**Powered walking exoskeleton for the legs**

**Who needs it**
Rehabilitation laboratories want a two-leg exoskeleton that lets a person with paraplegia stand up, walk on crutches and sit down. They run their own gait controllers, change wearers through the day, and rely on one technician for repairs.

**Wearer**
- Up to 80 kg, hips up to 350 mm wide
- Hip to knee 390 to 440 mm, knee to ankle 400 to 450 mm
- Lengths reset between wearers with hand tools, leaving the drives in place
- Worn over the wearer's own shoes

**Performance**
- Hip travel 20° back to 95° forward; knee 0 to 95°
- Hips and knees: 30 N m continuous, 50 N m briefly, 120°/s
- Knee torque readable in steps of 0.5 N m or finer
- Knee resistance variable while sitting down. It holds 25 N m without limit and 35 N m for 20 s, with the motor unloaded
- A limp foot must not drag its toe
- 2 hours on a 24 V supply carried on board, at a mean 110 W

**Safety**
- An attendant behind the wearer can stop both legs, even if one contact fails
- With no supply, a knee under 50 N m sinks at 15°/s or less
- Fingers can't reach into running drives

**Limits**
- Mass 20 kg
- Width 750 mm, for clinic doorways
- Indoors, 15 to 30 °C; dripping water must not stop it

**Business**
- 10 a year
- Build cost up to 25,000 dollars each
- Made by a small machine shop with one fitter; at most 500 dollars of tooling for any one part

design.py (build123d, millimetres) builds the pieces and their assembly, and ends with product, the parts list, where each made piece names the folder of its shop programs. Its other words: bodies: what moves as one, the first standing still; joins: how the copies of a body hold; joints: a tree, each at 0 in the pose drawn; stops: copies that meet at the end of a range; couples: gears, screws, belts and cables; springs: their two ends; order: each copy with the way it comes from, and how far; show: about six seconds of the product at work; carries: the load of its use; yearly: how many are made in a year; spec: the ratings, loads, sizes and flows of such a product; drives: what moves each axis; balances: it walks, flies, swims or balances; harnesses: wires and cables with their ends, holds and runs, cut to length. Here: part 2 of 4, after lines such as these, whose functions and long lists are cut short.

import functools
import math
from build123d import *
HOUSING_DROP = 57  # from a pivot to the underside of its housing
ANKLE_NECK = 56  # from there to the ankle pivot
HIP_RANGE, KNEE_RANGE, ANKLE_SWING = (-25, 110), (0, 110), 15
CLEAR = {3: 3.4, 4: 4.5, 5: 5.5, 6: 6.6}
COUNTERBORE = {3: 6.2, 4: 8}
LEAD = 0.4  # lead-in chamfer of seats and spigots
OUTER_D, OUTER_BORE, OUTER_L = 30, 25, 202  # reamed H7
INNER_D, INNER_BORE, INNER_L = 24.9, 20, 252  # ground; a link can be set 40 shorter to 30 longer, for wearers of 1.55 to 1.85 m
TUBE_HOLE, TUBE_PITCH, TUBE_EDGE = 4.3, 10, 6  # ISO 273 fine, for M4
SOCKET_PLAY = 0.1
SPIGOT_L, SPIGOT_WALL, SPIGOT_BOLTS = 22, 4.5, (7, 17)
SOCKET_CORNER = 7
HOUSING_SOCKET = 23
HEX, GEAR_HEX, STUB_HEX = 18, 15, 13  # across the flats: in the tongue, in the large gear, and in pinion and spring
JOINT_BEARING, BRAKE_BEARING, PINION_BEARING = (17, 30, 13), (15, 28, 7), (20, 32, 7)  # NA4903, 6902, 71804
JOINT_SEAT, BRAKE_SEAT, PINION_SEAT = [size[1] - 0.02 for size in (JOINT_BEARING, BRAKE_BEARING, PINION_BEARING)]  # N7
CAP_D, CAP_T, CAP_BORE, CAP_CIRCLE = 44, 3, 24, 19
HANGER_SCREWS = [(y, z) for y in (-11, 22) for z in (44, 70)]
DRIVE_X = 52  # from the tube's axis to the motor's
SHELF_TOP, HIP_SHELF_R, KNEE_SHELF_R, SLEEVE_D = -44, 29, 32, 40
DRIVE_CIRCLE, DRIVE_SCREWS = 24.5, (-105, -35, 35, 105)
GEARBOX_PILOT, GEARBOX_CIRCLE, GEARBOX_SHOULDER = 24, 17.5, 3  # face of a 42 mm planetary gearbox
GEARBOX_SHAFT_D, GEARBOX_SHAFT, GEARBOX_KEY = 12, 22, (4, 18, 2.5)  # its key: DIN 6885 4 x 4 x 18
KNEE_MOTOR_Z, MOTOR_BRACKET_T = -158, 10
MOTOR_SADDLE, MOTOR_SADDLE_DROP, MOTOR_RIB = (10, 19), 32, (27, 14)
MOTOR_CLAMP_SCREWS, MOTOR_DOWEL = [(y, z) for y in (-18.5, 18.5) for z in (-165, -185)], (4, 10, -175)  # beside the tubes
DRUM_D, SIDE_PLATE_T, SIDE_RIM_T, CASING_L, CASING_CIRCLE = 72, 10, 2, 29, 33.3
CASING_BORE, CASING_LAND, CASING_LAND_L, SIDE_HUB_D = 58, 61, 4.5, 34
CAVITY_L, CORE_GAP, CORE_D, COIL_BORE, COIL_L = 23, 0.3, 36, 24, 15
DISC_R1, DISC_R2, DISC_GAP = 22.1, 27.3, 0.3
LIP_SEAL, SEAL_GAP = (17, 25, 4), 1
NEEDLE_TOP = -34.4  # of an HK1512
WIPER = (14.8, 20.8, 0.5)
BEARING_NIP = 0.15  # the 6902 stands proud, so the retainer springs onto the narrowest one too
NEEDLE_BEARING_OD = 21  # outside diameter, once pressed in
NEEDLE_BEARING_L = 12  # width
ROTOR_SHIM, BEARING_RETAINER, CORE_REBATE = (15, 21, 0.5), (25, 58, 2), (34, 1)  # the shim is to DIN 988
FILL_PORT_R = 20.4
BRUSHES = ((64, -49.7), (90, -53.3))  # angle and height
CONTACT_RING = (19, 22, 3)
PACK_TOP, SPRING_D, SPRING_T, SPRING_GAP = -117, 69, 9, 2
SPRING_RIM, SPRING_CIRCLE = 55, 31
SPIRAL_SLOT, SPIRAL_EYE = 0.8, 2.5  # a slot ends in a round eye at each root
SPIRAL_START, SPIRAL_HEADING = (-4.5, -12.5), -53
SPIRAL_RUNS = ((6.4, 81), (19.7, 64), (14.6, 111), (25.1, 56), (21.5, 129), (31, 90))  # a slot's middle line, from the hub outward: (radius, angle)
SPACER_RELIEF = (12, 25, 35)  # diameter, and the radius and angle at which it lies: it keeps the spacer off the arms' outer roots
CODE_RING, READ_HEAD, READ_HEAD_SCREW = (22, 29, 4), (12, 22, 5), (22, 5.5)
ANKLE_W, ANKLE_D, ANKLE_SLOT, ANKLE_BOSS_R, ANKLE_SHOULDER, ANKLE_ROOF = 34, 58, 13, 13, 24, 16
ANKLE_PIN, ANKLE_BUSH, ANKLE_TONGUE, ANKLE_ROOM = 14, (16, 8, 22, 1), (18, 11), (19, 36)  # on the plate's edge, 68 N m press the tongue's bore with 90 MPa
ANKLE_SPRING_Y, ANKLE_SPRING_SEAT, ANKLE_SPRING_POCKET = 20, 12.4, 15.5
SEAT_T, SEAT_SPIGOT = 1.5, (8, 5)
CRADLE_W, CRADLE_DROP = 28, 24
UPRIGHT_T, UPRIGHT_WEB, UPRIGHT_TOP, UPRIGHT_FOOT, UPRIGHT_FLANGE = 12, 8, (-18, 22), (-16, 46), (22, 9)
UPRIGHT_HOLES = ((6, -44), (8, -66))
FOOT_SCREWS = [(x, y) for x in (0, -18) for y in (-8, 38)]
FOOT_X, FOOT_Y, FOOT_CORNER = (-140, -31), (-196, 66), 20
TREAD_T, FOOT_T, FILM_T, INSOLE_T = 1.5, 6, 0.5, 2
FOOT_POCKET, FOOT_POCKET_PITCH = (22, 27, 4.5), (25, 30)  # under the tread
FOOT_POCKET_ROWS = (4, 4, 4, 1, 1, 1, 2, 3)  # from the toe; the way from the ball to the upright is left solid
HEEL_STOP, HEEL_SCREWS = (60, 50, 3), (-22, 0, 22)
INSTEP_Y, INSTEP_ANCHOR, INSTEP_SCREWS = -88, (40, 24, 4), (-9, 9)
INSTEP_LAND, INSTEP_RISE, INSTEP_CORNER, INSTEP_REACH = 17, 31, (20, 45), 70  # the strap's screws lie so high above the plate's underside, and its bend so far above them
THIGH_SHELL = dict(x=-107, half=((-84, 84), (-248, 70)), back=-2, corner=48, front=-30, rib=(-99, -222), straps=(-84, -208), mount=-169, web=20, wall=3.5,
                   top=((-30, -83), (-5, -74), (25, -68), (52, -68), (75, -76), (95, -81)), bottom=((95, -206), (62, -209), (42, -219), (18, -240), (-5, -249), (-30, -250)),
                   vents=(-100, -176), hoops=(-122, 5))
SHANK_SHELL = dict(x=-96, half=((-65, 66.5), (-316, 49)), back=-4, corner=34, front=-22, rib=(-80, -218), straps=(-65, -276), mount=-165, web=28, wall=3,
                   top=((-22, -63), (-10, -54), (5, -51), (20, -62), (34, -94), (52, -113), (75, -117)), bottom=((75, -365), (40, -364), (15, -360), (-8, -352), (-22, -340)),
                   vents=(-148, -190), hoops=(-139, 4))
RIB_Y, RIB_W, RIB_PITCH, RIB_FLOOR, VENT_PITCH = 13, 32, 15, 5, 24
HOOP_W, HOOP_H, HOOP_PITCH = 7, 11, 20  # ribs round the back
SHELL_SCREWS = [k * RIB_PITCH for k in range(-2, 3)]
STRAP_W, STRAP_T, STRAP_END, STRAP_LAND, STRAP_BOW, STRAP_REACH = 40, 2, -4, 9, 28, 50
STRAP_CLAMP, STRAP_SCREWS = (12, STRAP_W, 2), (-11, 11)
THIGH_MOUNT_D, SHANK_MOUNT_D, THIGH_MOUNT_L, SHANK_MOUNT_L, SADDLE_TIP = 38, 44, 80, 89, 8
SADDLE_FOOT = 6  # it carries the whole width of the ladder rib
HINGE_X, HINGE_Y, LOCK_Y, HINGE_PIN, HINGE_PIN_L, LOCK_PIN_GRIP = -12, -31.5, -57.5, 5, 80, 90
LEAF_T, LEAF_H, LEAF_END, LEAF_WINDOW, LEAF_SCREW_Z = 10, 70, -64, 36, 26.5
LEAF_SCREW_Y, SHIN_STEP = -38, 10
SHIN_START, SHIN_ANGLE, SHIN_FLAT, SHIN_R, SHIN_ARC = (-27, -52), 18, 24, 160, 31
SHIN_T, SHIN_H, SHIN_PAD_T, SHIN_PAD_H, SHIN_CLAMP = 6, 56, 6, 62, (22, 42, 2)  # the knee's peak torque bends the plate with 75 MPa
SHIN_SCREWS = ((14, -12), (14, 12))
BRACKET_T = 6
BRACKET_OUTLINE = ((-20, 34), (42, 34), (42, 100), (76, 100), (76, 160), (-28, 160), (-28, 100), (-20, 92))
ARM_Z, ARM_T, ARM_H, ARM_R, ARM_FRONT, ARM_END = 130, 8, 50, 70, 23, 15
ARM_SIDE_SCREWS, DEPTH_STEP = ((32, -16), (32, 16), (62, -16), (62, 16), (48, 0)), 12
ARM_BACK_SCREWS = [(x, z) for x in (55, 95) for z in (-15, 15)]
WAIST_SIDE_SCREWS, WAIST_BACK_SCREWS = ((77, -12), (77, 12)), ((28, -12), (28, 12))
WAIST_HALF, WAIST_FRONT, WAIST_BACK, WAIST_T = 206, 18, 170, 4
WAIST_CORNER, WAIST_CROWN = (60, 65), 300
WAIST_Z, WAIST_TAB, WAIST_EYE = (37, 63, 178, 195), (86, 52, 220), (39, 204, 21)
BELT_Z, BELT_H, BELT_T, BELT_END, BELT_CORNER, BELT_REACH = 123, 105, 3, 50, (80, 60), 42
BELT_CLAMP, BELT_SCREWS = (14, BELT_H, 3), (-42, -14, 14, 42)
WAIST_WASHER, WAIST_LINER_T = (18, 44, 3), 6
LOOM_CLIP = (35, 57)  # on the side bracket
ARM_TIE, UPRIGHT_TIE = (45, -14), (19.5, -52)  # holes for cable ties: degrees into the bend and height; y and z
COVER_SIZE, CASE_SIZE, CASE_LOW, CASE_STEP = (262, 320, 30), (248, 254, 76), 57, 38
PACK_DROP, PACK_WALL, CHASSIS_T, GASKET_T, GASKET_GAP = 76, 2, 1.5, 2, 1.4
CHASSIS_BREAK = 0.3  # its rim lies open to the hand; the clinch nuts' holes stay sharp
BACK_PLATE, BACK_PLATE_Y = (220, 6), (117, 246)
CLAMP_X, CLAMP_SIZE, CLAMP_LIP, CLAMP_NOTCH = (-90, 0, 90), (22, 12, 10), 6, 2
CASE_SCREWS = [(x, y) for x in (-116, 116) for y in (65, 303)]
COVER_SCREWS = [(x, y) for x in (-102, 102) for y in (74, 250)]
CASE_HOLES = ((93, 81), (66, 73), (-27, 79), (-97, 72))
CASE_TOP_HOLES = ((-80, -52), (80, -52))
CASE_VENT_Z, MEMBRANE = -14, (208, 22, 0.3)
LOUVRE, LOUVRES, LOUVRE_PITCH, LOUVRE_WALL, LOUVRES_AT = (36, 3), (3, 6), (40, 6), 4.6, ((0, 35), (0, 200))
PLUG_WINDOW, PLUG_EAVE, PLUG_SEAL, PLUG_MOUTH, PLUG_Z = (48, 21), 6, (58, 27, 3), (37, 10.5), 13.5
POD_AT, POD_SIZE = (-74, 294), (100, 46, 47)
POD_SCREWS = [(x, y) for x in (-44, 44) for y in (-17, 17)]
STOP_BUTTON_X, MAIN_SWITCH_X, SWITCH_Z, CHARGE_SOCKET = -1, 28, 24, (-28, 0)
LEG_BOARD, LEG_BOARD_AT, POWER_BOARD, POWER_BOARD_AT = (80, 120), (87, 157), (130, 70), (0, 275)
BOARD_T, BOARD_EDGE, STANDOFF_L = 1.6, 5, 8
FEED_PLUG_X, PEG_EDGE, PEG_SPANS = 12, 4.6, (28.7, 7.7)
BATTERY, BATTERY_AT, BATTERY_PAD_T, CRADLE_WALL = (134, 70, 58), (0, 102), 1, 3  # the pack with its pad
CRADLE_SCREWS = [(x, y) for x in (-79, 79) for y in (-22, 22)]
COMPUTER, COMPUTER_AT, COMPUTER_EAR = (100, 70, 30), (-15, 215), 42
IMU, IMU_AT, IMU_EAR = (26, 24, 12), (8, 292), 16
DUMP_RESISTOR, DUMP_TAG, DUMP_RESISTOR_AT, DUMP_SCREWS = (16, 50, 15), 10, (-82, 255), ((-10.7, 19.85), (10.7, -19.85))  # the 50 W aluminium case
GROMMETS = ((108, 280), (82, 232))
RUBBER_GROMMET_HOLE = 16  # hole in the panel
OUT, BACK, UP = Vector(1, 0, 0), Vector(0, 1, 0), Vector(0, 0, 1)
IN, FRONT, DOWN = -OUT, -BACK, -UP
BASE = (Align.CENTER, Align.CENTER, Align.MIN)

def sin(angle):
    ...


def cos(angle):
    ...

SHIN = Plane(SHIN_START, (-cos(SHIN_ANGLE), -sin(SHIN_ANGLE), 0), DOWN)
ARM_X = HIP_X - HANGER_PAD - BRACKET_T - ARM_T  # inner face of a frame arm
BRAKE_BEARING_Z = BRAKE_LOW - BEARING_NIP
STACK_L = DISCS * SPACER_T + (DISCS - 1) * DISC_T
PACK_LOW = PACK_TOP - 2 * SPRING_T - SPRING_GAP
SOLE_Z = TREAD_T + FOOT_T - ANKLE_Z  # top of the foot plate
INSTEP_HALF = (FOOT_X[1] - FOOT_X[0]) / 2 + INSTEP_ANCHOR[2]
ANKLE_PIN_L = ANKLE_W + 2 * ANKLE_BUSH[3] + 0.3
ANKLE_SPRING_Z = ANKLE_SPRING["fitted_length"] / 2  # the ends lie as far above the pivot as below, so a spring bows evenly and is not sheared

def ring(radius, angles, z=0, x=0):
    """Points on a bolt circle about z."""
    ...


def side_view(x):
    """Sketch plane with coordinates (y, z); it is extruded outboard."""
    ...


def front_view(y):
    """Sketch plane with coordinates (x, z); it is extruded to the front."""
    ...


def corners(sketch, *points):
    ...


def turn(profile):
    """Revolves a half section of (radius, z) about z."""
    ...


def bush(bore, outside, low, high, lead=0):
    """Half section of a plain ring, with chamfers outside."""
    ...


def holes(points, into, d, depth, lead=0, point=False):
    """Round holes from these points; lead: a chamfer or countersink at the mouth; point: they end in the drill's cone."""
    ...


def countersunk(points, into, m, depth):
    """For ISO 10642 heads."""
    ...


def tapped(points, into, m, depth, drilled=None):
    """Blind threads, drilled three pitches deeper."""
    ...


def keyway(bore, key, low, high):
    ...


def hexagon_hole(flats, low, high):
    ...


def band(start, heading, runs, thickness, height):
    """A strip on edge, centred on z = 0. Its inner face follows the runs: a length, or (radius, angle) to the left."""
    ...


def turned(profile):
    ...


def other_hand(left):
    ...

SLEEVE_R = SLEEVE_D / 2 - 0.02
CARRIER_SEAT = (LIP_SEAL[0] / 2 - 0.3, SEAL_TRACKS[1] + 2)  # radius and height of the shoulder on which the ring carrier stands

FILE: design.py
ORING_GROOVE = (58.7, -3.2, -1.2)  # for an O-ring 58 x 1.5
SEAL_TOP = SIDE_PLATE_T - BRAKE_BEARING[2] - SEAL_GAP


def side_plate_section():
    """z = 0 lies on the casing; the pole rim reaches down to the discs."""
    inside, pole, land = (CAVITY_L - CASING_L) / 2, (STACK_L - CASING_L) / 2, 0.2 - CASING_LAND_L
    seat, pilot, hub, web = SEAL_TOP + SEAL_GAP + BEARING_NIP, CASING_LAND / 2 - 0.05, SIDE_HUB_D / 2 - 0.05, SEAL_TOP - LIP_SEAL[2]
    bore = LIP_SEAL[0] / 2 + 0.5
    return [(bore, inside), (DISC_R1 + 0.2, inside), (DISC_R1 + 0.2, pole), (CASING_BORE / 2 - 0.2, pole), (CASING_BORE / 2 - 0.2, land), (pilot, land), (pilot, 0),
            (DRUM_D / 2, 0), (DRUM_D / 2, SIDE_RIM_T), (hub, SIDE_RIM_T), (hub, SIDE_PLATE_T - LEAD), (hub - LEAD, SIDE_PLATE_T), (BRAKE_SEAT / 2 + LEAD, SIDE_PLATE_T),
            (BRAKE_SEAT / 2, SIDE_PLATE_T - LEAD), (BRAKE_SEAT / 2, seat), (LIP_SEAL[1] / 2, seat), (LIP_SEAL[1] / 2, web), (bore, web)]


def make_side_plate():
    groove = turned(bush(ORING_GROOVE[0], DRUM_D, *ORING_GROOVE[1:]))
    with BuildPart() as piece:
        turn(side_plate_section())
        add(groove, mode=Mode.SUBTRACT)
        holes(ring(CASING_CIRCLE, range(0, 360, 90)), UP, CLEAR[3], SIDE_RIM_T)
        holes([(FILL_PORT_R, 0, SIDE_RIM_T)], DOWN, 4, SIDE_PLATE_T)
    return piece.part


DRUM_FLANGE, NOTCH_DEPTH = bush(SIDE_HUB_D, DRUM_D, SIDE_RIM_T, SIDE_PLATE_T, LEAD), 4


def make_drum_flange():
    """It has the threads for the housing and for a read head, so it fits either end."""
    with BuildPart() as piece:
        turn(DRUM_FLANGE)
        with BuildSketch(Plane.XY.offset(SIDE_PLATE_T)):
            with PolarLocations(CASING_CIRCLE + 5, 4):
                SlotCenterToCenter(10, COUNTERBORE[3])  # the screw heads lie in notches of the rim
        extrude(amount=-NOTCH_DEPTH, mode=Mode.SUBTRACT)
        for points, d in ((ring(CASING_CIRCLE, range(0, 360, 90)), CLEAR[3]), ([(FILL_PORT_R, 0)], CLEAR[4]), (ring(DRIVE_CIRCLE, DRIVE_SCREWS), 4), (read_head_screws(0), 3)):
            holes(points, UP, d, SIDE_PLATE_T)
    return piece.part


def make_bearing_retainer():
    """It clamps the outer ring of the bearing that sets the rotor's height."""
    bore, outside, thickness = BEARING_RETAINER
    with BuildPart() as piece:
        turn(bush(bore, outside, 0, thickness))
        holes([*ring(DRIVE_CIRCLE, DRIVE_SCREWS), (FILL_PORT_R, 0)], UP, CLEAR[4], thickness)
        holes(read_head_screws(0), UP, CLEAR[3], thickness)
    return piece.part


NEEDLE_SEAT, NEEDLE_LOW = NEEDLE_BEARING_OD - 0.03, NEEDLE_TOP - NEEDLE_BEARING_L  # R7
WIPER_Z = NEEDLE_LOW - WIPER[2]
BRUSH_SLEEVE = [(12, -HOUSING_DROP - 5), (BRAKE_SEAT / 2 - LEAD, -HOUSING_DROP - 5), (BRAKE_SEAT / 2 + 0.02, -HOUSING_DROP - 4), (BRAKE_SEAT / 2 + 0.02, -HOUSING_DROP),
                (SLEEVE_R, -HOUSING_DROP), (SLEEVE_R, NEEDLE_TOP - 4), (SLEEVE_R - 4, NEEDLE_TOP), (NEEDLE_SEAT / 2 + LEAD, NEEDLE_TOP), (NEEDLE_SEAT / 2, NEEDLE_TOP - LEAD),
                (NEEDLE_SEAT / 2, WIPER_Z), (8, WIPER_Z), (8, WIPER_Z - 0.8), (12, WIPER_Z - 0.8)]
RING_Z, RING_RIB = (BRUSHES[0][1] + BRUSHES[1][1]) / 2, (BRUSHES[0][1] - BRUSHES[1][1] - CONTACT_RING[2]) / 2
CARRIER_END, LEAD_GROOVE, SOLDER_NOTCH = RING_RIB + CONTACT_RING[2], (3, 7), (4, 1.5)
CARRIER_FOOT = CARRIER_SEAT[1] - RING_Z
RING_CARRIER = [(BRAKE_BEARING[0] / 2 + 0.03, CARRIER_FOOT), (CONTACT_RING[0] / 2 - 0.04, CARRIER_FOOT), (CONTACT_RING[0] / 2 - 0.04, -RING_RIB), (10.8, -RING_RIB),
                (10.8, RING_RIB), (CONTACT_RING[0] / 2 - 0.04, RING_RIB), (CONTACT_RING[0] / 2 - 0.04, CARRIER_END), (BRAKE_BEARING[0] / 2 + 0.03, CARRIER_END)]
BRUSH_PORTS = [(0, BRUSHES[0][1])] + [(k * (BRUSHES[1][0] - BRUSHES[0][0]), BRUSHES[1][1]) for k in (-1, 1)]  # the lower one twice, for either leg
BRUSH_SEAT = KNEE_SHELF_R + 2
BRUSH_SCREW = [(1.3, 12.5), (2, 12.5), (2.5, 13), (2.5, KNEE_SHELF_R), (4, KNEE_SHELF_R), (4, KNEE_SHELF_R + 6), (0.65, KNEE_SHELF_R + 6), (0.65, BRUSH_SEAT), (1.3, BRUSH_SEAT)]


def make_brush_sleeve():
    with BuildPart() as piece:
        turn(BRUSH_SLEEVE)
        for angle, z in BRUSH_PORTS:
            holes([(0, 0, z)], (cos(angle), sin(angle), 0), 5, SLEEVE_D)
    return piece.part


def make_shaft_wiper():
    """Held between the needle cup and the sleeve's lip, it keeps grease off the contact rings."""
    return turned(bush(*WIPER[:2], 0, WIPER[2]))


def make_ring_carrier():
    """Its skirt stands on the shaft's shoulder, and is slotted for the leads. The upper ring's lead comes up a groove in the bore, and is soldered in an open notch."""
    with BuildPart() as piece:
        turn(RING_CARRIER)
        holes([(LEAD_GROOVE[1], 0, CARRIER_END)], DOWN, LEAD_GROOVE[0], 2 * CARRIER_END)
        with Locations((0, 0, CARRIER_END)):
            Box(CONTACT_RING[1], *SOLDER_NOTCH, align=(Align.MIN, Align.CENTER, Align.MAX), mode=Mode.SUBTRACT)
        with Locations((0, 0, -CARRIER_END)):
            Box(CONTACT_RING[1], SOLDER_NOTCH[0], -CARRIER_FOOT, align=(Align.MIN, Align.CENTER, Align.MAX), mode=Mode.SUBTRACT)
    return piece.part


def make_contact_ring():
    return turned(bush(*CONTACT_RING[:2], -CONTACT_RING[2] / 2, CONTACT_RING[2] / 2))


def make_brush_screw():
    return turned(BRUSH_SCREW)


# ================================================================ series spring
OUTPUT_HUB_L, INPUT_HUB_L = BRAKE_BEARING_Z - PACK_TOP, PACK_LOW - KNEE_MOTOR_Z - GEARBOX_SHOULDER - 0.5


def spring_section(bore, hub):
    """z = 0 is the face on which the hub stands."""
    r, seat = bore / 2, CODE_RING[0] / 2
    return [(r, -SPRING_T), (SPRING_D / 2, -SPRING_T), (SPRING_D / 2, -LEAD), (SPRING_D / 2 - LEAD, 0), (seat, 0), (seat, hub - 1.5), (seat - 1.5, hub), (r + LEAD, hub), (r, hub - LEAD)]


def spiral_arcs():
    point, way, arcs = Vector(SPIRAL_START), Vector(cos(SPIRAL_HEADING), sin(SPIRAL_HEADING)), []
    with BuildLine():
        for run in SPIRAL_RUNS:
            arcs.append(JernArc(point, way, *run))
            point, way = arcs[-1] @ 1, arcs[-1] % 1
    return arcs


def spring_body(bore, hub, screw_hole):
    """Hub and rim, joined by two spiral arms between wire-eroded slots."""
    arcs = spiral_arcs()
    with BuildSketch() as slot:
        SlotArc(Wire(arcs), SPIRAL_SLOT)
        with Locations(arcs[0] @ 0, arcs[-1] @ 1):
            Circle(SPIRAL_EYE / 2)
    with BuildPart() as piece:
        turn(spring_section(bore, hub))
        with BuildSketch(), PolarLocations(0, 2):
            add(slot.sketch)
        extrude(amount=-SPRING_T, mode=Mode.SUBTRACT)
        holes(ring(SPRING_CIRCLE, range(0, 360, 60)), DOWN, screw_hole, SPRING_T)
        holes(ring(SPRING_CIRCLE, (90, 270)), DOWN, 3, SPRING_T)
    return piece.part


def make_input_spring_body():
    blank = spring_body(GEARBOX_SHAFT_D, INPUT_HUB_L, CLEAR[4])
    with BuildPart() as piece:
        add(blank)
        keyway(GEARBOX_SHAFT_D, GEARBOX_KEY, -SPRING_T, INPUT_HUB_L)
    return piece.part


def make_output_spring_body():
    blank = spring_body(STUB_HEX, OUTPUT_HUB_L, 4)
    with BuildPart() as piece:
        add(blank)
        hexagon_hole(STUB_HEX, -SPRING_T, OUTPUT_HUB_L)
    return piece.part


def make_spring_spacer():
    d, radius, angle = SPACER_RELIEF
    with BuildPart() as piece:
        turn(bush(SPRING_RIM, SPRING_D, 0, SPRING_GAP))
        holes(ring(radius, (-angle, angle, 180 - angle, 180 + angle)), UP, d, SPRING_GAP)
        holes(ring(SPRING_CIRCLE, range(0, 360, 60)), UP, CLEAR[4], SPRING_GAP)
        holes(ring(SPRING_CIRCLE, (90, 270)), UP, CLEAR[3], SPRING_GAP)
    return piece.part


def read_head_screws(z):
    return [(-READ_HEAD_SCREW[0], y, z) for y in (-READ_HEAD_SCREW[1], READ_HEAD_SCREW[1])]


def make_knee_motor_bracket():
    """About the gearbox's face. Its saddle and the shank mount clamp the outer tube between them; a dowel stands in that tube's wall alone."""
    (toe, back), heel, half = [x - DRIVE_X for x in MOTOR_SADDLE], MOTOR_RIB[0] - DRIVE_X, SHANK_MOUNT_D / 2
    with BuildPart() as piece:
        with BuildSketch() as plate:
            Circle(24)
            Rectangle(-toe, SHANK_MOUNT_D, align=(Align.MAX, Align.CENTER))
            fillet(corners(plate, (-10, -half), (-10, half)), 8)
        extrude(amount=MOTOR_BRACKET_T)
        with BuildSketch() as leg:
            with Locations((toe, 0)):
                Rectangle(back - toe, SHANK_MOUNT_D, align=(Align.MIN, Align.CENTER))
                Rectangle(heel - toe, MOTOR_RIB[1], align=(Align.MIN, Align.CENTER))
            fillet(corners(leg, (back, -MOTOR_RIB[1] / 2), (back, MOTOR_RIB[1] / 2)), 7.5)
        extrude(amount=-MOTOR_SADDLE_DROP)
        holes([(-DRIVE_X, 0, -MOTOR_SADDLE_DROP)], UP, OUTER_D, MOTOR_SADDLE_DROP + MOTOR_BRACKET_T)
        holes([(0, 0, 0)], UP, GEARBOX_PILOT, MOTOR_BRACKET_T, LEAD)
        holes(ring(GEARBOX_CIRCLE, range(45, 360, 90)), UP, CLEAR[4], MOTOR_BRACKET_T)
        holes(ring(GEARBOX_CIRCLE, range(45, 360, 90), MOTOR_BRACKET_T), DOWN, COUNTERBORE[4], 4.5)
        holes(read_head_screws(0), UP, 3, MOTOR_BRACKET_T)
        holes([(back, y, z - KNEE_MOTOR_Z) for y, z in MOTOR_CLAMP_SCREWS], IN, CLEAR[4], back - toe)
        holes([(heel, 0, MOTOR_DOWEL[2] - KNEE_MOTOR_Z)], IN, MOTOR_DOWEL[0], heel - toe)
    return piece.part


# ================================================================ ankle and foot
SPRING_SEAT = [(0, -SEAT_T), (ANKLE_SPRING_SEAT / 2 - 0.05, -SEAT_T), (ANKLE_SPRING_SEAT / 2 - 0.05, 0), (SEAT_SPIGOT[0] / 2, 0), (SEAT_SPIGOT[0] / 2, 2),
               (SEAT_SPIGOT[0] / 2 - 1, SEAT_SPIGOT[1]), (0, SEAT_SPIGOT[1])]


def make_spring_seat():
    return turned(SPRING_SEAT)


def ankle_springs(z):
    return [(0, y, z) for y in (-ANKLE_SPRING_Y, ANKLE_SPRING_Y)]


def make_ankle_fork():
    half = ANKLE_W / 2
    with BuildPart() as piece:
        with BuildSketch(side_view(-half)) as cheek:
            Circle(ANKLE_BOSS_R)
            Rectangle(ANKLE_D, ANKLE_SHOULDER, align=(Align.CENTER, Align.MIN))
            fillet(corners(cheek, (-ANKLE_BOSS_R, 0), (ANKLE_BOSS_R, 0)), 3.2)
            chamfer(cheek.vertices().group_by(Axis.Y)[-1], 4)
        extrude(amount=ANKLE_W)
        with BuildSketch(Plane.XY.offset(ANKLE_SHOULDER)):
            RectangleRounded(ANKLE_W, ANKLE_W, SOCKET_CORNER)
        extrude(amount=ANKLE_NECK - ANKLE_SHOULDER)
        Box(ANKLE_SLOT, ANKLE_D, 2 * ANKLE_ROOF, mode=Mode.SUBTRACT)
        with BuildSketch():
            RectangleRounded(*ANKLE_ROOM, 5.5)
        extrude(amount=ANKLE_ROOF, both=True, mode=Mode.SUBTRACT)
        holes(ankle_springs(0), UP, ANKLE_SPRING_SEAT, ANKLE_SPRING_Z + SEAT_T)
        for way in (IN, OUT):
            holes([way * -half], way, ANKLE_BUSH[0], half, LEAD)
        holes([(0, 0, ANKLE_NECK)], DOWN, INNER_D + SOCKET_PLAY, HOUSING_SOCKET, LEAD)
        holes([(0, 0, ANKLE_NECK)], DOWN, INNER_BORE, ANKLE_NECK - ANKLE_ROOF - 5)
        holes([(0, -half, ANKLE_NECK - z) for z in SPIGOT_BOLTS], BACK, TUBE_HOLE, ANKLE_W)
        holes([(-half, 0, ANKLE_NECK - z) for z in SPIGOT_BOLTS], OUT, 4, ANKLE_W)
    return piece.part


@functools.cache
def make_left_foot_upright():
    reach, (tongue_t, tongue_r) = ANKLE_D / 2, ANKLE_TONGUE
    fall = reach * sin(ANKLE_SWING) / cos(ANKLE_SWING)
    shoulders = [(0, 0), (-reach, -fall), (-reach, -CRADLE_DROP), (reach, -CRADLE_DROP), (reach, -fall)]  # they meet the fork at the ends of the swing
    with BuildPart() as piece:
        with BuildSketch(side_view(0)):
            Polygon(*shoulders, align=None)
            Circle(ANKLE_BOSS_R + 3.5, mode=Mode.SUBTRACT)
        extrude(amount=CRADLE_W / 2, both=True)
        with BuildSketch(side_view(0)) as tongue:
            Polygon(*shoulders, align=None)
            Circle(tongue_r)
            fillet(corners(tongue, (-tongue_r, -3), (tongue_r, -3)), 3.2)
        extrude(amount=tongue_t / 2, both=True)
        with BuildSketch(side_view(0)) as blade:
            Polygon((UPRIGHT_FOOT[0], SOLE_Z), (UPRIGHT_FOOT[1], SOLE_Z), (UPRIGHT_TOP[1] - 2, -CRADLE_DROP), (reach, -CRADLE_DROP), (reach, 3 - CRADLE_DROP),
                    (-reach, 3 - CRADLE_DROP), (-reach, -CRADLE_DROP), (UPRIGHT_TOP[0], -CRADLE_DROP), align=None)
            fillet(corners(blade, *[(y - 2, -CRADLE_DROP) for y in UPRIGHT_TOP]), 2.7)
        extrude(amount=UPRIGHT_T / 2, both=True)
        with BuildSketch(side_view(0)):
            add(blade.sketch_local)
            with Locations((0, SOLE_Z)):
                Rectangle(200, 2 * UPRIGHT_FLANGE[1], mode=Mode.INTERSECT)
        extrude(amount=-UPRIGHT_T / 2 - UPRIGHT_FLANGE[0])
        with BuildSketch(side_view(-UPRIGHT_T / 2), side_view(UPRIGHT_WEB / 2)) as pocket:
            Polygon((-12, -76), (34, -76), (18, -33), (-13, -33), align=None)
            fillet(pocket.vertices(), 5.5)
        extrude(amount=(UPRIGHT_T - UPRIGHT_WEB) / 2, mode=Mode.SUBTRACT)
        holes([(-tongue_t, 0, 0)], OUT, ANKLE_PIN, 2 * tongue_t)
        holes([(-UPRIGHT_T / 2, *p) for p in (*UPRIGHT_HOLES, UPRIGHT_TIE)], OUT, CLEAR[4], UPRIGHT_T)
        holes(ankle_springs(0), DOWN, ANKLE_SPRING_POCKET, ANKLE_ROOF)
        holes(ankle_springs(0), DOWN, ANKLE_SPRING_SEAT, ANKLE_SPRING_Z + SEAT_T)
        tapped([(x, y, SOLE_Z) for x, y in FOOT_SCREWS], UP, 5, 11)
    return piece.part


def make_right_foot_upright():
    return other_hand(make_left_foot_upright())


def ankle_pin_section():
    """Pressed into the tongue; its journals run in the bushes."""
    half = [(ANKLE_PIN / 2 + 0.02, ANKLE_TONGUE[0] / 2), (ANKLE_PIN / 2 - 0.03, ANKLE_TONGUE[0] / 2 + 1), (ANKLE_PIN / 2 - 0.03, ANKLE_PIN_L / 2 - LEAD),
            (ANKLE_PIN / 2 - LEAD, ANKLE_PIN_L / 2), (0, ANKLE_PIN_L / 2)]
    return [(r, -z) for r, z in half[::-1]] + half


def make_ankle_pin():
    with BuildPart() as piece:
        turn(ankle_pin_section())
        for way in (UP, DOWN):
            tapped([way * (-ANKLE_PIN_L / 2)], way, 4, 9.5)
    return piece.part


ANKLE_CAP_T, ANKLE_CAP_CIRCLE = 4, 13.5
ANKLE_CAP = [(0, 0), (CAP_D / 2, 0), (CAP_D / 2, 1.5), (CAP_D / 2 - 6, ANKLE_CAP_T), (0, ANKLE_CAP_T)]


def make_ankle_cap():
    with BuildPart() as piece:
        turn(ANKLE_CAP)
        countersunk([(0, 0, ANKLE_CAP_T)], DOWN, 4, ANKLE_CAP_T)
        holes(ring(ANKLE_CAP_CIRCLE, range(45, 360, 90)), UP, CLEAR[3], ANKLE_CAP_T)  # a pin spanner holds the cap while its screw is tightened
    return piece.part


def sole(inset=0, tab=False):
    with BuildSketch() as outline:
        with Locations((sum(FOOT_X) / 2, sum(FOOT_Y) / 2)):
            RectangleRounded(FOOT_X[1] - FOOT_X[0] - 2 * inset, FOOT_Y[1] - FOOT_Y[0] - 2 * inset, FOOT_CORNER - inset)
        if tab:
            edge, (front, back) = UPRIGHT_T / 2 + 1, UPRIGHT_FOOT
            points = [(FOOT_X[1], front - 45), (edge, front - 4), (edge, back + 4), (FOOT_X[1] - FOOT_CORNER / 2, FOOT_Y[1])]
            Polygon(*points, (FOOT_X[1] - FOOT_CORNER, FOOT_Y[1]), align=None)
            fillet(corners(outline, *points), 8)
    return outline.sketch


def make_left_foot_plate():
    (width, length, depth), (across, along) = FOOT_POCKET, FOOT_POCKET_PITCH
    x, y = (sum(FOOT_X) - (max(FOOT_POCKET_ROWS) - 1) * across) / 2, (sum(FOOT_Y) - (len(FOOT_POCKET_ROWS) - 1) * along) / 2
    with BuildPart() as piece:
        extrude(sole(tab=True), FOOT_T)
        with BuildSketch() as pockets, Locations(*[(x + i * across, y + j * along) for j, count in enumerate(FOOT_POCKET_ROWS) for i in range(count)]):
            RectangleRounded(width, length, 7.5)
        extrude(pockets.sketch, depth, mode=Mode.SUBTRACT)
        countersunk(FOOT_SCREWS, UP, 5, FOOT_T)
        tapped([(sum(FOOT_X) / 2 + k, FOOT_Y[1], FOOT_T / 2) for k in HEEL_SCREWS], FRONT, 3, 5.5)
        for edge, way in zip(FOOT_X, (OUT, IN)):
            tapped([(edge, INSTEP_Y + k, FOOT_T / 2) for k in INSTEP_SCREWS], way, 3, 5)
    return piece.part


def make_right_foot_plate():
    return other_hand(make_left_foot_plate())


def make_tread():
    with BuildPart() as piece:
        extrude(sole(tab=True), TREAD_T / 2, both=True)
    return piece.part


def make_insole():
    with BuildPart() as piece:
        extrude(sole(2), INSOLE_T / 2, both=True)
    return piece.part


def edge_plate(size, screws):
    """It stands against an edge of the foot plate, from the underside up; z = 0 lies on that edge."""
    width, height, thickness = size
    with BuildPart() as piece:
        with BuildSketch():
            RectangleRounded(width, height, 3, align=(Align.CENTER, Align.MIN))
        extrude(amount=thickness)
        holes([(x, FOOT_T / 2, 0) for x in screws], UP, CLEAR[3], thickness)
    return piece.part


def make_heel_stop():
    return edge_plate(HEEL_STOP, HEEL_SCREWS)


def make_instep_anchor():
    blank = edge_plate(INSTEP_ANCHOR, INSTEP_SCREWS)
    with BuildPart() as piece:
        add(blank)
        holes([(x, INSTEP_LAND, 0) for x in STRAP_SCREWS], UP, 4, INSTEP_ANCHOR[2])
    return piece.part


def instep_strap(loop):
    course = bowed(INSTEP_HALF, STRAP_CLAMP[0] / 2, -INSTEP_RISE, INSTEP_CORNER, INSTEP_REACH, STRAP_T, loop)
    with BuildPart() as piece:
        band(**course, height=STRAP_W)
        holes([(-INSTEP_HALF, 0, z) for z in STRAP_SCREWS], IN, CLEAR[4], STRAP_T)
    return piece.part


def make_instep_hook_strap():
    return instep_strap(loop=False)


def make_instep_loop_strap():
    return instep_strap(loop=True)


# ================================================================ leg shells, straps and their mounts
def half_width(shell, z):
    (z0, w0), (z1, w1) = shell["half"]
    return w0 + (w1 - w0) * (z - z0) / (z1 - z0)


def strap_half(shell, top):
    return round(half_width(shell, top) + 0.8)


def clamp_y(shell):
    return (shell["front"] + STRAP_END) / 2

def leg_shell(shell):
    """A tapered trough, open to the front. It has a ladder rib and strap lands on both sides, so it fits either leg; hoops run from rib to rib."""
    face, levels = -shell["x"] - shell["web"], (-40, min(z for _, z in shell["bottom"]) - 10)
    rungs = [z for z in range(shell["mount"] - 3 * RIB_PITCH, shell["rib"][0] - 5, RIB_PITCH)]
    with BuildPart() as room:
        for z in levels:
            with BuildSketch(Plane.XY.offset(z)), Locations((0, half_width(shell, z) + shell["back"] - shell["wall"])):
                RectangleRounded(2 * (half_width(shell, z) - shell["wall"]), 220, shell["corner"] - shell["wall"], align=(Align.CENTER, Align.MAX))
        loft(ruled=True)
    with BuildPart() as piece:
        for z in levels:
            with BuildSketch(Plane.XY.offset(z)), Locations((0, half_width(shell, z) + shell["back"])):
                RectangleRounded(2 * half_width(shell, z), 200, shell["corner"], align=(Align.CENTER, Align.MAX))
        loft(ruled=True)
        with BuildSketch(side_view(0)):
            with BuildLine():
                for edge, other in (("top", "bottom"), ("bottom", "top")):
                    Spline(*shell[edge])
                    Line(shell[edge][-1], shell[other][0])
            make_face()
        extrude(amount=face + 20, both=True, mode=Mode.INTERSECT)
        with BuildSketch(side_view(0)):
            with Locations((RIB_Y, sum(shell["rib"]) / 2)):
                RectangleRounded(RIB_W, shell["rib"][0] - shell["rib"][1], 4)
        extrude(amount=face, both=True)
        for z in [shell["hoops"][0] - k * HOOP_PITCH for k in range(shell["hoops"][1])]:
            back = half_width(shell, z) + shell["back"] + HOOP_H
            with BuildSketch(Plane.XY.offset(z)) as hoop:
                with Locations((0, back)):
                    Rectangle(2 * face, back - RIB_Y, align=(Align.CENTER, Align.MAX))
                fillet(hoop.vertices().group_by(Axis.Y)[-1], shell["corner"] + HOOP_H / 2)
            extrude(amount=HOOP_W / 2, both=True)
        add(room.part, mode=Mode.SUBTRACT)
        for way in (IN, OUT):
            holes([(way.X * face, RIB_Y, z) for z in rungs], -way, CLEAR[4], RIB_FLOOR)
            holes([(way.X * (face - RIB_FLOOR), RIB_Y, z) for z in rungs], -way, 10, 20)
            with Locations(*[(way.X * face, RIB_Y, z + RIB_PITCH / 2) for z in rungs[:-1]]):
                Box(3, RIB_W - 8, 5, mode=Mode.SUBTRACT)
            for top in shell["straps"]:
                x = way.X * strap_half(shell, top)
                with Locations((x - way.X * STRAP_LAND / 2, clamp_y(shell), top - STRAP_W / 2)):
                    Box(STRAP_LAND, STRAP_END - shell["front"], STRAP_W)
                holes([(x, clamp_y(shell), top - STRAP_W / 2 + z) for z in STRAP_SCREWS], -way, 5, STRAP_LAND)  # for inserts
        holes([(k * VENT_PITCH, 30, z) for k in (-1, 0, 1) for z in shell["vents"]], BACK, 3.5, 60)
    return piece.part


def make_thigh_shell():
    return leg_shell(THIGH_SHELL)


def make_shank_shell():
    return leg_shell(SHANK_SHELL)


def bowed(half, end, front, corner, reach, thickness, loop):
    """Course of half a strap: off its screws, round a corner and so many degrees along a bow. The loop half lies on the hook half."""
    (radius, angle), lift = corner, loop * thickness
    flat = 5 - lift * cos(angle) / sin(angle)
    bow = (half - radius * (1 - cos(angle)) - flat * sin(angle)) / cos(angle)
    return dict(start=(-half, end), heading=-90, runs=[end - front + lift / sin(angle), corner, flat, (bow, reach)], thickness=thickness)


def strap_course(shell, which, loop):
    return bowed(strap_half(shell, shell["straps"][which]), STRAP_END, shell["front"], (3, 90 - STRAP_BOW), STRAP_REACH, STRAP_T, loop)


def strap(shell, which, loop):
    with BuildPart() as piece:
        band(**strap_course(shell, which, loop), height=STRAP_W)
        holes([(0, clamp_y(shell), z) for z in STRAP_SCREWS], IN, CLEAR[4], 100)
    return piece.part


def strip(size, rows, hole, corner):
    with BuildPart() as piece:
        with BuildSketch():
            RectangleRounded(*size[:2], corner)
            with Locations(*[(0, z) for z in rows]):
                Circle(hole / 2, mode=Mode.SUBTRACT)
        extrude(amount=size[2])
    return piece.part


def make_strap_clamp():
    return strip(STRAP_CLAMP, STRAP_SCREWS, CLEAR[4], 2)


def make_upper_thigh_hook_strap():
    return strap(THIGH_SHELL, 0, loop=False)


def make_upper_thigh_loop_strap():
    return strap(THIGH_SHELL, 0, loop=True)


def make_lower_thigh_hook_strap():
    return strap(THIGH_SHELL, 1, loop=False)


def make_lower_thigh_loop_strap():
    return strap(THIGH_SHELL, 1, loop=True)


def make_upper_shank_hook_strap():
    return strap(SHANK_SHELL, 0, loop=False)


def make_upper_shank_loop_strap():
    return strap(SHANK_SHELL, 0, loop=True)


def make_lower_shank_hook_strap():
    return strap(SHANK_SHELL, 1, loop=False)


def make_lower_shank_loop_strap():
    return strap(SHANK_SHELL, 1, loop=True)


def saddle(shell, width, length, rows):
    """A channel that sits on the tube from inboard, with a row of holes for its cross bolts. They pinch the outer tube onto the inner one."""
    web = shell["web"]
    with BuildSketch() as section:
        with Locations((-web, 0)):
            RectangleRounded(SADDLE_TIP + web, width, 1, align=(Align.MIN, Align.CENTER))
            Rectangle(SADDLE_FOOT, RIB_Y + RIB_W / 2 + 1, align=(Align.MIN, Align.MIN))
        fillet(corners(section, (SADDLE_FOOT - web, width / 2)), 7.5)
        with Locations((OUTER_D / 2 + SOCKET_PLAY / 2, 0)):
            SlotCenterToCenter(OUTER_D, OUTER_D + SOCKET_PLAY, mode=Mode.SUBTRACT)
    extrude(section.sketch, length / 2, both=True)
    holes([(0, -width / 2, (k - (rows - 1) / 2) * TUBE_PITCH) for k in range(rows)], BACK, TUBE_HOLE, width)
    tapped([(-web, RIB_Y, z) for z in SHELL_SCREWS], OUT, 4, 8)


def make_thigh_mount():
    with BuildPart() as piece:
        saddle(THIGH_SHELL, THIGH_MOUNT_D, THIGH_MOUNT_L, 8)
    return piece.part


def make_shank_mount():
    web, lug, front = SHANK_SHELL["web"], (SHANK_MOUNT_L - LEAF_H) / 2 - 0.2, -SHANK_MOUNT_D / 2
    with BuildPart() as piece:
        with BuildSketch(Plane.XY.offset(-SHANK_MOUNT_L / 2), Plane.XY.offset(SHANK_MOUNT_L / 2 - lug)) as lugs:
            with Locations((HINGE_X, LOCK_Y)):
                Circle(6)
                Rectangle(12, front - LOCK_Y, align=(Align.CENTER, Align.MIN))
            with Locations((HINGE_X, front)):
                Rectangle(26, 2, align=(Align.CENTER, Align.MIN))
            fillet(corners(lugs, (HINGE_X - 6, front), (HINGE_X + 6, front)), 5.5)
        extrude(amount=lug)
        saddle(SHANK_SHELL, SHANK_MOUNT_D, SHANK_MOUNT_L, 6)
        with BuildSketch(side_view(-web)) as pocket, Locations((front + 3, 0)):
            RectangleRounded(22, LEAF_H, 5.5, align=(Align.MIN, Align.CENTER))
        extrude(pocket.sketch, 10, mode=Mode.SUBTRACT)
        holes([(HINGE_X, HINGE_Y, SHANK_MOUNT_L / 2)], DOWN, HINGE_PIN, SHANK_MOUNT_L)
        for way in (UP, DOWN):
            holes([(HINGE_X, LOCK_Y, -way.Z * SHANK_MOUNT_L / 2)], way, HINGE_PIN + 0.2, lug, 1)
        tapped([(SADDLE_TIP, y, k * (z - SHANK_SHELL["mount"])) for y, z in MOTOR_CLAMP_SCREWS for k in (-1, 1)], IN, 4, 10)  # for either leg
    return piece.part


def leaf_screws(x, rows=2):
    return [(x, LEAF_SCREW_Y - k * SHIN_STEP, z) for k in range(rows) for z in (-LEAF_SCREW_Z, LEAF_SCREW_Z)]


def make_shin_hinge_leaf():
    """Its heel meets the mount when the plate is shut, and so lines up the lock holes."""
    r, heel = LEAF_T / 2, -SHANK_MOUNT_D / 2 - HINGE_Y
    with BuildPart() as piece:
        with BuildSketch():
            with Locations((HINGE_X, HINGE_Y)):
                Circle(r)
                Rectangle(LEAF_T, HINGE_Y - LEAF_END, align=(Align.CENTER, Align.MAX))
                Polygon((-r, 0), (r * cos(45), r * sin(45)), (-2, heel), (-r, heel), align=None)
        extrude(amount=LEAF_H / 2, both=True)
        with BuildSketch(side_view(HINGE_X)):
            RectangleRounded(2 * (-LOCK_Y - 5), LEAF_WINDOW, 5.5)
        extrude(amount=LEAF_T, both=True, mode=Mode.SUBTRACT)
        holes([(HINGE_X, HINGE_Y, LEAF_H / 2)], DOWN, HINGE_PIN + 0.2, LEAF_H)
        for way in (UP, DOWN):
            holes([(HINGE_X, LOCK_Y, -way.Z * LEAF_H / 2)], way, HINGE_PIN + 0.2, LEAF_H / 2, 1)
        countersunk(leaf_screws(HINGE_X + r), IN, 4, LEAF_T)
    return piece.part


def make_shin_bracket():
    """The plate lies in a rebate. Two of the three rows of threads are in use."""
    face, tongue, shoulder, rear = HINGE_X - LEAF_T / 2, 7, 12, LEAF_SCREW_Y + 5
    on_plate = [tuple(SHIN.from_local_coords(p))[:2] for p in ((tongue * sin(SHIN_ANGLE) / -cos(SHIN_ANGLE), tongue), (SHIN_FLAT - 3, tongue), (SHIN_FLAT - 3, 0),
                                                                 (-0.5, 0), (-0.5, -shoulder))]
    with BuildPart() as piece:
        with BuildSketch() as section:
            Polygon((face, rear), (SHIN_START[0], rear), *on_plate, (face, on_plate[-1][1]), align=None)
            fillet(corners(section, on_plate[0]), 7.5)
        extrude(amount=LEAF_H / 2 - 3, both=True)
        tapped(leaf_screws(face, 3), IN, 4, 11.5)
        holes([SHIN.from_local_coords((x, 0, z)) for x, z in SHIN_SCREWS], SHIN.y_dir, 5, tongue)
    return piece.part


SHIN_COURSE = dict(start=(0, 0), heading=0, runs=[SHIN_FLAT, (SHIN_R, SHIN_ARC)], thickness=SHIN_T)
SHIN_PAD_COURSE = dict(start=(SHIN_FLAT - 2, SHIN_PAD_T), heading=0, runs=[2, (SHIN_R - SHIN_PAD_T, SHIN_ARC + 2)], thickness=SHIN_PAD_T)


def make_shin_plate():
    with BuildPart() as piece:
        band(**SHIN_COURSE, height=SHIN_H)
        fillet([e for e in piece.edges() if abs(e.length - SHIN_T) < 0.01], 4)
        holes([(x, 0, z) for x, z in SHIN_SCREWS], FRONT, CLEAR[5], SHIN_T)
    return piece.part


def make_shin_pad():
    with BuildPart() as piece:
        band(**SHIN_PAD_COURSE, height=SHIN_PAD_H)
    return piece.part


def make_shin_clamp_plate():
    return strip(SHIN_CLAMP, [z for _, z in SHIN_SCREWS], CLEAR[5], 4)


# ================================================================ waist
def make_side_bracket():
    """Slots and a row of holes set the hip axis 118 to 166 ahead of the back shell."""
    with BuildPart() as piece:
        with BuildSketch() as plate:
            Polygon(*BRACKET_OUTLINE, align=None)
            fillet(plate.vertices(), 4)
            with Locations((24, ARM_Z)), GridLocations(0, 2 * ARM_SIDE_SCREWS[1][1], 1, 2):
                SlotCenterToCenter(80, CLEAR[5], mode=Mode.SUBTRACT)
            for points, d in (([(ARM_SIDE_SCREWS[-1][0] - DEPTH_STEP * k, ARM_Z) for k in range(5)], CLEAR[5]), (HANGER_SCREWS, CLEAR[6]), ([LOOM_CLIP], 5)):
                with Locations(*points):
                    Circle(d / 2, mode=Mode.SUBTRACT)
        extrude(amount=BRACKET_T / 2, both=True)
    return piece.part


ARM_COURSE = dict(start=(ARM_X, ARM_FRONT), heading=90, runs=[WAIST_BACK - ARM_R - ARM_FRONT, (ARM_R, 90), ARM_X - ARM_R - ARM_END], thickness=ARM_T)


def on_arm_bend(radius, z):
    return ARM_X - ARM_R + radius * cos(ARM_TIE[0]), WAIST_BACK - ARM_R + radius * sin(ARM_TIE[0]), z


def make_frame_arm():
    with BuildPart() as piece:
        band(**ARM_COURSE, height=ARM_H)
        holes([(ARM_X, y, z) for y, z in ARM_SIDE_SCREWS + WAIST_SIDE_SCREWS], OUT, 5, ARM_T)
        holes([(x, WAIST_BACK, z) for x, z in (*ARM_BACK_SCREWS, *WAIST_BACK_SCREWS)], BACK, 5, ARM_T)
        holes([on_arm_bend(ARM_R - 1, ARM_TIE[1])], (cos(ARM_TIE[0]), sin(ARM_TIE[0]), 0), 7, ARM_T + 2)
    return piece.part


def make_waist_spacer():
    return strip((*WAIST_WASHER[:2], ARM_X - WAIST_HALF), [z for _, z in WAIST_SIDE_SCREWS], CLEAR[5], 5)


def make_waist_washer():
    """It takes two screws' heads flush, and spreads their pull on the shell."""
    blank = strip(WAIST_WASHER, [z for _, z in WAIST_SIDE_SCREWS], CLEAR[5], 5)
    with BuildPart() as piece:
        add(blank)
        countersunk([(0, z, WAIST_WASHER[2]) for _, z in WAIST_SIDE_SCREWS], DOWN, 5, WAIST_WASHER[2])
    return piece.part


def make_belt_clamp():
    return strip(BELT_CLAMP, BELT_SCREWS, 4, 2)


def waist_course(thickness=WAIST_T, under=0):
    """Course of the shell, or of a layer that lies so far inside its outer face."""
    inset = under + thickness
    (radius, angle), flat = WAIST_CORNER, 5
    deep = radius * sin(angle) + flat * cos(angle) + WAIST_CROWN * (1 - sin(angle))
    wide = radius * (1 - cos(angle)) + flat * sin(angle) + WAIST_CROWN * cos(angle)
    side = [WAIST_BACK - deep - WAIST_FRONT, (radius - inset, angle), flat, (WAIST_CROWN - inset, 90 - angle)]
    return dict(start=(WAIST_HALF - inset, WAIST_FRONT), heading=90, runs=[*side, 2 * (WAIST_HALF - wide), *side[::-1]], thickness=thickness)


WAIST_PAD_COURSE, WAIST_LINER_COURSE = waist_course(WAIST_WASHER[2], WAIST_T), waist_course(WAIST_LINER_T, WAIST_T + WAIST_WASHER[2])


def waist_side():
    tip, low, shoulder, top = WAIST_Z
    with BuildSketch(side_view(0)) as side:
        Polygon((WAIST_FRONT, tip), (80, low), (200, low), (200, top), (125, top), (WAIST_FRONT, shoulder), align=None)
        fillet(corners(side, (WAIST_FRONT, tip), (WAIST_FRONT, shoulder)), 4)
        fillet(corners(side, (80, low), (125, top)), 60)
    return side.sketch


@functools.cache
def waist_trim():
    top, (tab_foot, tab_half, tab_top), (eye_x, eye_z, eye_d) = WAIST_Z[3], WAIST_TAB, WAIST_EYE
    with BuildPart() as trim:
        extrude(waist_side(), WAIST_HALF + 1, both=True)
        with BuildSketch(front_view(WAIST_BACK + 1)) as tab:
            half = [(tab_foot + 20, top - 5), (tab_foot + 20, top), (tab_foot, top), (tab_half, tab_top)]
            Polygon(*half, *[(-x, z) for x, z in half[::-1]], align=None)
            fillet([v for v in tab.vertices() if abs(v.X) <= tab_foot], 25)
        extrude(amount=40)
        holes([(x, WAIST_BACK + 1, eye_z) for x in (-eye_x, eye_x)], FRONT, eye_d, 40)
    return trim.part


def waist_layer(course):
    band(**course, height=2 * WAIST_TAB[2] + 2)
    add(waist_trim(), mode=Mode.INTERSECT)


def make_waist_shell():
    with BuildPart() as piece:
        waist_layer(waist_course())
        holes([(k * x, WAIST_BACK, ARM_Z + z) for k in (-1, 1) for x, z in WAIST_BACK_SCREWS], FRONT, CLEAR[5], WAIST_T)
        holes([(-WAIST_HALF, y, ARM_Z + z) for y, z in WAIST_SIDE_SCREWS], OUT, CLEAR[5], 2 * WAIST_HALF)
        holes([(WAIST_HALF, (WAIST_FRONT + BELT_END) / 2, BELT_Z + z) for z in BELT_SCREWS], IN, CLEAR[4], 2 * WAIST_HALF)
    return piece.part


def make_waist_pad():
    """Firm foam that fills the shell level with the washers and the belt's screw heads"""
    width, height = WAIST_WASHER[0] + 2, WAIST_WASHER[1] + 2
    with BuildPart() as piece:
        waist_layer(WAIST_PAD_COURSE)
        with BuildSketch(side_view(0)):
            with Locations((WAIST_SIDE_SCREWS[0][0], ARM_Z)):
                RectangleRounded(width, height, 6)
            with Locations(*[((WAIST_FRONT + BELT_END) / 2, BELT_Z + z) for z in BELT_SCREWS]):
                Circle(5.5)
        extrude(amount=WAIST_HALF, both=True, mode=Mode.SUBTRACT)
        with BuildSketch(front_view(WAIST_BACK)), Locations(*[(k * WAIST_BACK_SCREWS[0][0], ARM_Z) for k in (-1, 1)]):
            RectangleRounded(width, height, 6)
        extrude(amount=20, mode=Mode.SUBTRACT)
    return piece.part


def make_waist_liner():
    """Closed-cell foam over the pad; no metal meets the wearer"""
    with BuildPart() as piece:
        waist_layer(WAIST_LINER_COURSE)
    return piece.part


def belt_course(loop):
    return bowed(WAIST_HALF, BELT_END, WAIST_FRONT, BELT_CORNER, BELT_REACH, BELT_T, loop)


def belt(loop):
    with BuildPart() as piece:
        band(**belt_course(loop), height=BELT_H)
        holes([(-WAIST_HALF, (WAIST_FRONT + BELT_END) / 2, z) for z in BELT_SCREWS], IN, CLEAR[4], BELT_T)
    return piece.part


def make_waist_hook_strap():
    return belt(loop=False)


def make_waist_loop_strap():
    return belt(loop=True)


def back_plate_screws(z):
    return [(k * x, PACK_DROP + ARM_Z + y, z) for k in (-1, 1) for x, y in ARM_BACK_SCREWS]


def make_back_plate():
    (width, thickness), (low, top) = BACK_PLATE, BACK_PLATE_Y
    with BuildPart() as piece:
        with BuildSketch():
            with Locations((0, (low + top) / 2)):
                RectangleRounded(width, top - low, 5)
            with Locations(*[(x, y) for x in CLAMP_X for y in BACK_PLATE_Y]):
                Rectangle(CLAMP_SIZE[0] + 0.6, 2 * CLAMP_NOTCH, mode=Mode.SUBTRACT)
            with Locations((0, low + 38)), GridLocations(width / 2 - 6, 0, 2, 1):
                RectangleRounded(width / 2 - 22, 44, 8, mode=Mode.SUBTRACT)  # windows
        extrude(amount=thickness)
        countersunk(back_plate_screws(thickness), DOWN, 5, thickness)
    return piece.part


def make_backpack_clamp():
    """y = 0 lies on the back plate's edge, z = 0 on the case."""
    width, height, depth = CLAMP_SIZE
    with BuildPart() as piece:
        with BuildSketch():
            with Locations((0, (height - CLAMP_LIP) / 2)):
                RectangleRounded(width, height + CLAMP_LIP, 2)
        extrude(amount=-depth)
        Box(width, CLAMP_LIP, BACK_PLATE[1], align=(Align.CENTER, Align.MAX, Align.MAX), mode=Mode.SUBTRACT)
        holes([(0, height / 2, 0)], DOWN, 5, depth)
    return piece.part


# ================================================================ backpack
CASE_MIDDLE, COVER_MIDDLE = (0, CASE_LOW + CASE_SIZE[1] / 2), (0, COVER_SIZE[1] / 2)
CLAMPS = [Pos(x, y, -CASE_SIZE[2]) * Rot(0, 0, a) * Pos(0, -CLAMP_NOTCH) for y, a in zip(BACK_PLATE_Y, (180, 0)) for x in CLAMP_X]
CLAMP_SCREWS = [(place * Pos(0, CLAMP_SIZE[1] / 2)).position for place in CLAMPS]
LEG_BOARDS = [Pos(-LEG_BOARD_AT[0], LEG_BOARD_AT[1]) * Rot(0, 0, 180), Pos(*LEG_BOARD_AT)]
CASE_PAD = 6


def board_holes(size):
    return [(i * (size[0] / 2 - BOARD_EDGE), j * (size[1] / 2 - BOARD_EDGE)) for i in (-1, 1) for j in (-1, 1)]


def about(centre, points, z=0):
    return [(centre[0] + x, centre[1] + y, z) for x, y in points]


STANDOFFS = [tuple((place * Pos(*p)).position) for place in LEG_BOARDS for p in board_holes(LEG_BOARD)] + about(POWER_BOARD_AT, board_holes(POWER_BOARD))
UNIT_SCREWS = about(COMPUTER_AT, [(0, -COMPUTER_EAR), (0, COMPUTER_EAR)]) + about(IMU_AT, [(-IMU_EAR, -7), (IMU_EAR, -7)])


def make_backpack_case():
    width, height, depth = CASE_SIZE
    with BuildPart() as piece:
        for grow, low in ((0, -depth), (1, -CASE_STEP)):
            with BuildSketch(Plane.XY.offset(low)), Locations(CASE_MIDDLE):
                RectangleRounded(width + 2 * grow, height + 2 * grow, 4 + grow)
            extrude(amount=-low - GASKET_GAP)
        chamfer(piece.faces().filter_by(Axis.Z).sort_by(Axis.Z)[1].outer_wire().edges(), 0.9)
        chamfer(piece.edges().group_by(Axis.Z)[0], 1)
        with BuildSketch(Plane.XY.offset(PACK_WALL - depth)), Locations(CASE_MIDDLE):
            RectangleRounded(width - 2 * PACK_WALL, height - 2 * PACK_WALL, 2)
        extrude(amount=depth, mode=Mode.SUBTRACT)
        with Locations(*[(x, y, PACK_WALL - depth) for x, y in CASE_SCREWS]):
            Box(13, 13, depth - PACK_WALL - GASKET_GAP, align=BASE)
            Cylinder(5, depth - PACK_WALL, align=BASE)  # these bosses set the gasket's squeeze
        holes([(x, y, 0) for x, y in CASE_SCREWS], DOWN, 5, 10)
        with Locations(*CLAMP_SCREWS):
            Cone(16, 12, CASE_PAD, align=BASE)
        holes(CLAMP_SCREWS, UP, CLEAR[5], CASE_PAD)
        holes([(x, y, -depth) for x, y in CASE_HOLES], UP, 3.5, PACK_WALL)
        holes([(x, CASE_LOW + height, z) for x, z in CASE_TOP_HOLES], FRONT, 3.5, PACK_WALL / 2)  # blind, so that no water gets in
        with BuildSketch(front_view(CASE_MIDDLE[1])):
            with Locations((0, CASE_VENT_Z)), GridLocations(54, 0, 4, 1), GridLocations(9, 0, 4, 1):
                SlotOverall(14, 6, rotation=90)  # vents in top and bottom
        extrude(amount=height, both=True, mode=Mode.SUBTRACT)
    return piece.part


def make_vent_membrane():
    """PTFE-laminated cloth, bonded under the top vents: air passes, water does not."""
    with BuildPart() as piece:
        with BuildSketch():
            RectangleRounded(*MEMBRANE[:2], 3)
        extrude(amount=MEMBRANE[2])
    return piece.part


def make_plug_seal():
    """Squeezed between the cover and the leg board's socket, it closes the window round the leg's plug and its latch."""
    with BuildPart() as piece:
        with BuildSketch():
            RectangleRounded(*PLUG_SEAL[:2], 2)
            RectangleRounded(*PLUG_MOUTH, 1, mode=Mode.SUBTRACT)
        extrude(amount=PLUG_SEAL[2])
    return piece.part


def make_case_gasket():
    with BuildPart() as piece:
        with BuildSketch():
            RectangleRounded(CASE_SIZE[0] + 7, CASE_SIZE[1] + 7, 7)
            RectangleRounded(CASE_SIZE[0] - 5, CASE_SIZE[1] - 5, 2, mode=Mode.SUBTRACT)
        extrude(amount=GASKET_T)
    return piece.part


def make_chassis():
    with BuildPart() as piece:
        with BuildSketch(), Locations(COVER_MIDDLE):
            RectangleRounded(*COVER_SIZE[:2], 4)
        extrude(amount=CHASSIS_T)
        chamfer(piece.faces().filter_by(Axis.Z).edges(), CHASSIS_BREAK)
        for points, d in ((CASE_SCREWS, CLEAR[4]), (COVER_SCREWS + about(BATTERY_AT, CRADLE_SCREWS), 5.4), (STANDOFFS + UNIT_SCREWS + about(DUMP_RESISTOR_AT, DUMP_SCREWS), 4.2), (GROMMETS, RUBBER_GROMMET_HOLE)):
            holes(points, UP, d, CHASSIS_T)  # 5.4 and 4.2 take clinch nuts and standoffs
    return piece.part


def make_backpack_cover():
    width, height, depth = COVER_SIZE
    length, gap = LOUVRE
    with BuildPart() as louvre:  # it rises inward by its own width
        with BuildSketch(side_view(0)):
            side = [(-gap, LOUVRE_WALL / 2), (-gap, gap / 2), (0, -gap / 2), (0, -LOUVRE_WALL / 2)]
            Polygon(*side, *[(-y, -z) for y, z in side], align=None)
        extrude(amount=length / 2, both=True)
    with BuildPart() as piece:
        with BuildSketch(), Locations(COVER_MIDDLE):
            RectangleRounded(width, height, 4)
        with BuildSketch(), Locations((0, LEG_BOARD_AT[1] + PLUG_SEAL[0] / 2)):
            Rectangle(width + 2 * PLUG_EAVE, PACK_WALL)  # eaves over the plugs
        extrude(amount=depth)
        chamfer(piece.edges().group_by(Axis.Z)[-1], 0.5)
        with BuildSketch():
            with Locations(COVER_MIDDLE):
                RectangleRounded(width - 2 * PACK_WALL, height - 2 * PACK_WALL, 2)
            with Locations(*COVER_SCREWS):
                Circle(5.5, mode=Mode.SUBTRACT)
        extrude(amount=depth - PACK_WALL, mode=Mode.SUBTRACT)
        holes(COVER_SCREWS, UP, 5, depth)
        with Locations((0, LEG_BOARD_AT[1], 0)):
            Box(width, *PLUG_WINDOW, align=BASE, mode=Mode.SUBTRACT)  # the legs plug in from the sides
        holes(about(POD_AT, POD_SCREWS, depth), DOWN, CLEAR[4], PACK_WALL)
        with BuildSketch(Plane.XY.offset(depth)), Locations(POD_AT):
            RectangleRounded(POD_SIZE[0] - 26, POD_SIZE[1] - 8, 5)  # the pod's wires pass here
        extrude(amount=-PACK_WALL, mode=Mode.SUBTRACT)
        with BuildSketch(Plane.XY.offset(depth)), Locations(*LOUVRES_AT):
            RectangleRounded(LOUVRES[0] * LOUVRE_PITCH[0] + 4, (LOUVRES[1] + 2) * LOUVRE_PITCH[1], 3)
        extrude(amount=-LOUVRE_WALL)
        with Locations(*[(x, y, depth - LOUVRE_WALL / 2) for x, y in LOUVRES_AT]), GridLocations(*LOUVRE_PITCH, *LOUVRES):
            add(louvre.part, mode=Mode.SUBTRACT)
    return piece.part


def make_switch_pod():
    width, height, depth = POD_SIZE
    with BuildPart() as piece:
        with BuildSketch():
            RectangleRounded(width, height, 4)
        extrude(amount=depth)
        chamfer(piece.edges().group_by(Axis.Z)[-1], 1)
        with BuildSketch():
            Rectangle(width - 6, height - 6)
            with Locations(*POD_SCREWS):
                RectangleRounded(11, 11, 3, mode=Mode.SUBTRACT)
        extrude(amount=depth - 3, mode=Mode.SUBTRACT)
        holes(POD_SCREWS, UP, 5, 10)
        holes([(STOP_BUTTON_X, height / 2, SWITCH_Z)], FRONT, 16.2, 3)
        holes([(MAIN_SWITCH_X, height / 2, SWITCH_Z)], FRONT, 6.3, 3)
        holes([(*CHARGE_SOCKET, depth)], DOWN, 8.3, 3)
    return piece.part


def board(size, pegs):
    with BuildPart() as piece:
        with BuildSketch():
            RectangleRounded(*size, 2)
            with Locations(*board_holes(size)):
                Circle(1.6, mode=Mode.SUBTRACT)
            with Locations(*pegs):
                Circle(1.5, mode=Mode.SUBTRACT)  # pegs of the Micro-Fit headers
        extrude(amount=BOARD_T)
    return piece.part


def make_leg_board():
    return board(LEG_BOARD, [(side * (LEG_BOARD[0] / 2 - PEG_EDGE), k * y) for side, y in zip((1, -1), PEG_SPANS) for k in (-0.5, 0.5)])


def make_power_board():
    return board(POWER_BOARD, [(side * FEED_PLUG_X + k * PEG_SPANS[1], PEG_EDGE - POWER_BOARD[1] / 2) for side in (1, -1) for k in (-0.5, 0.5)])
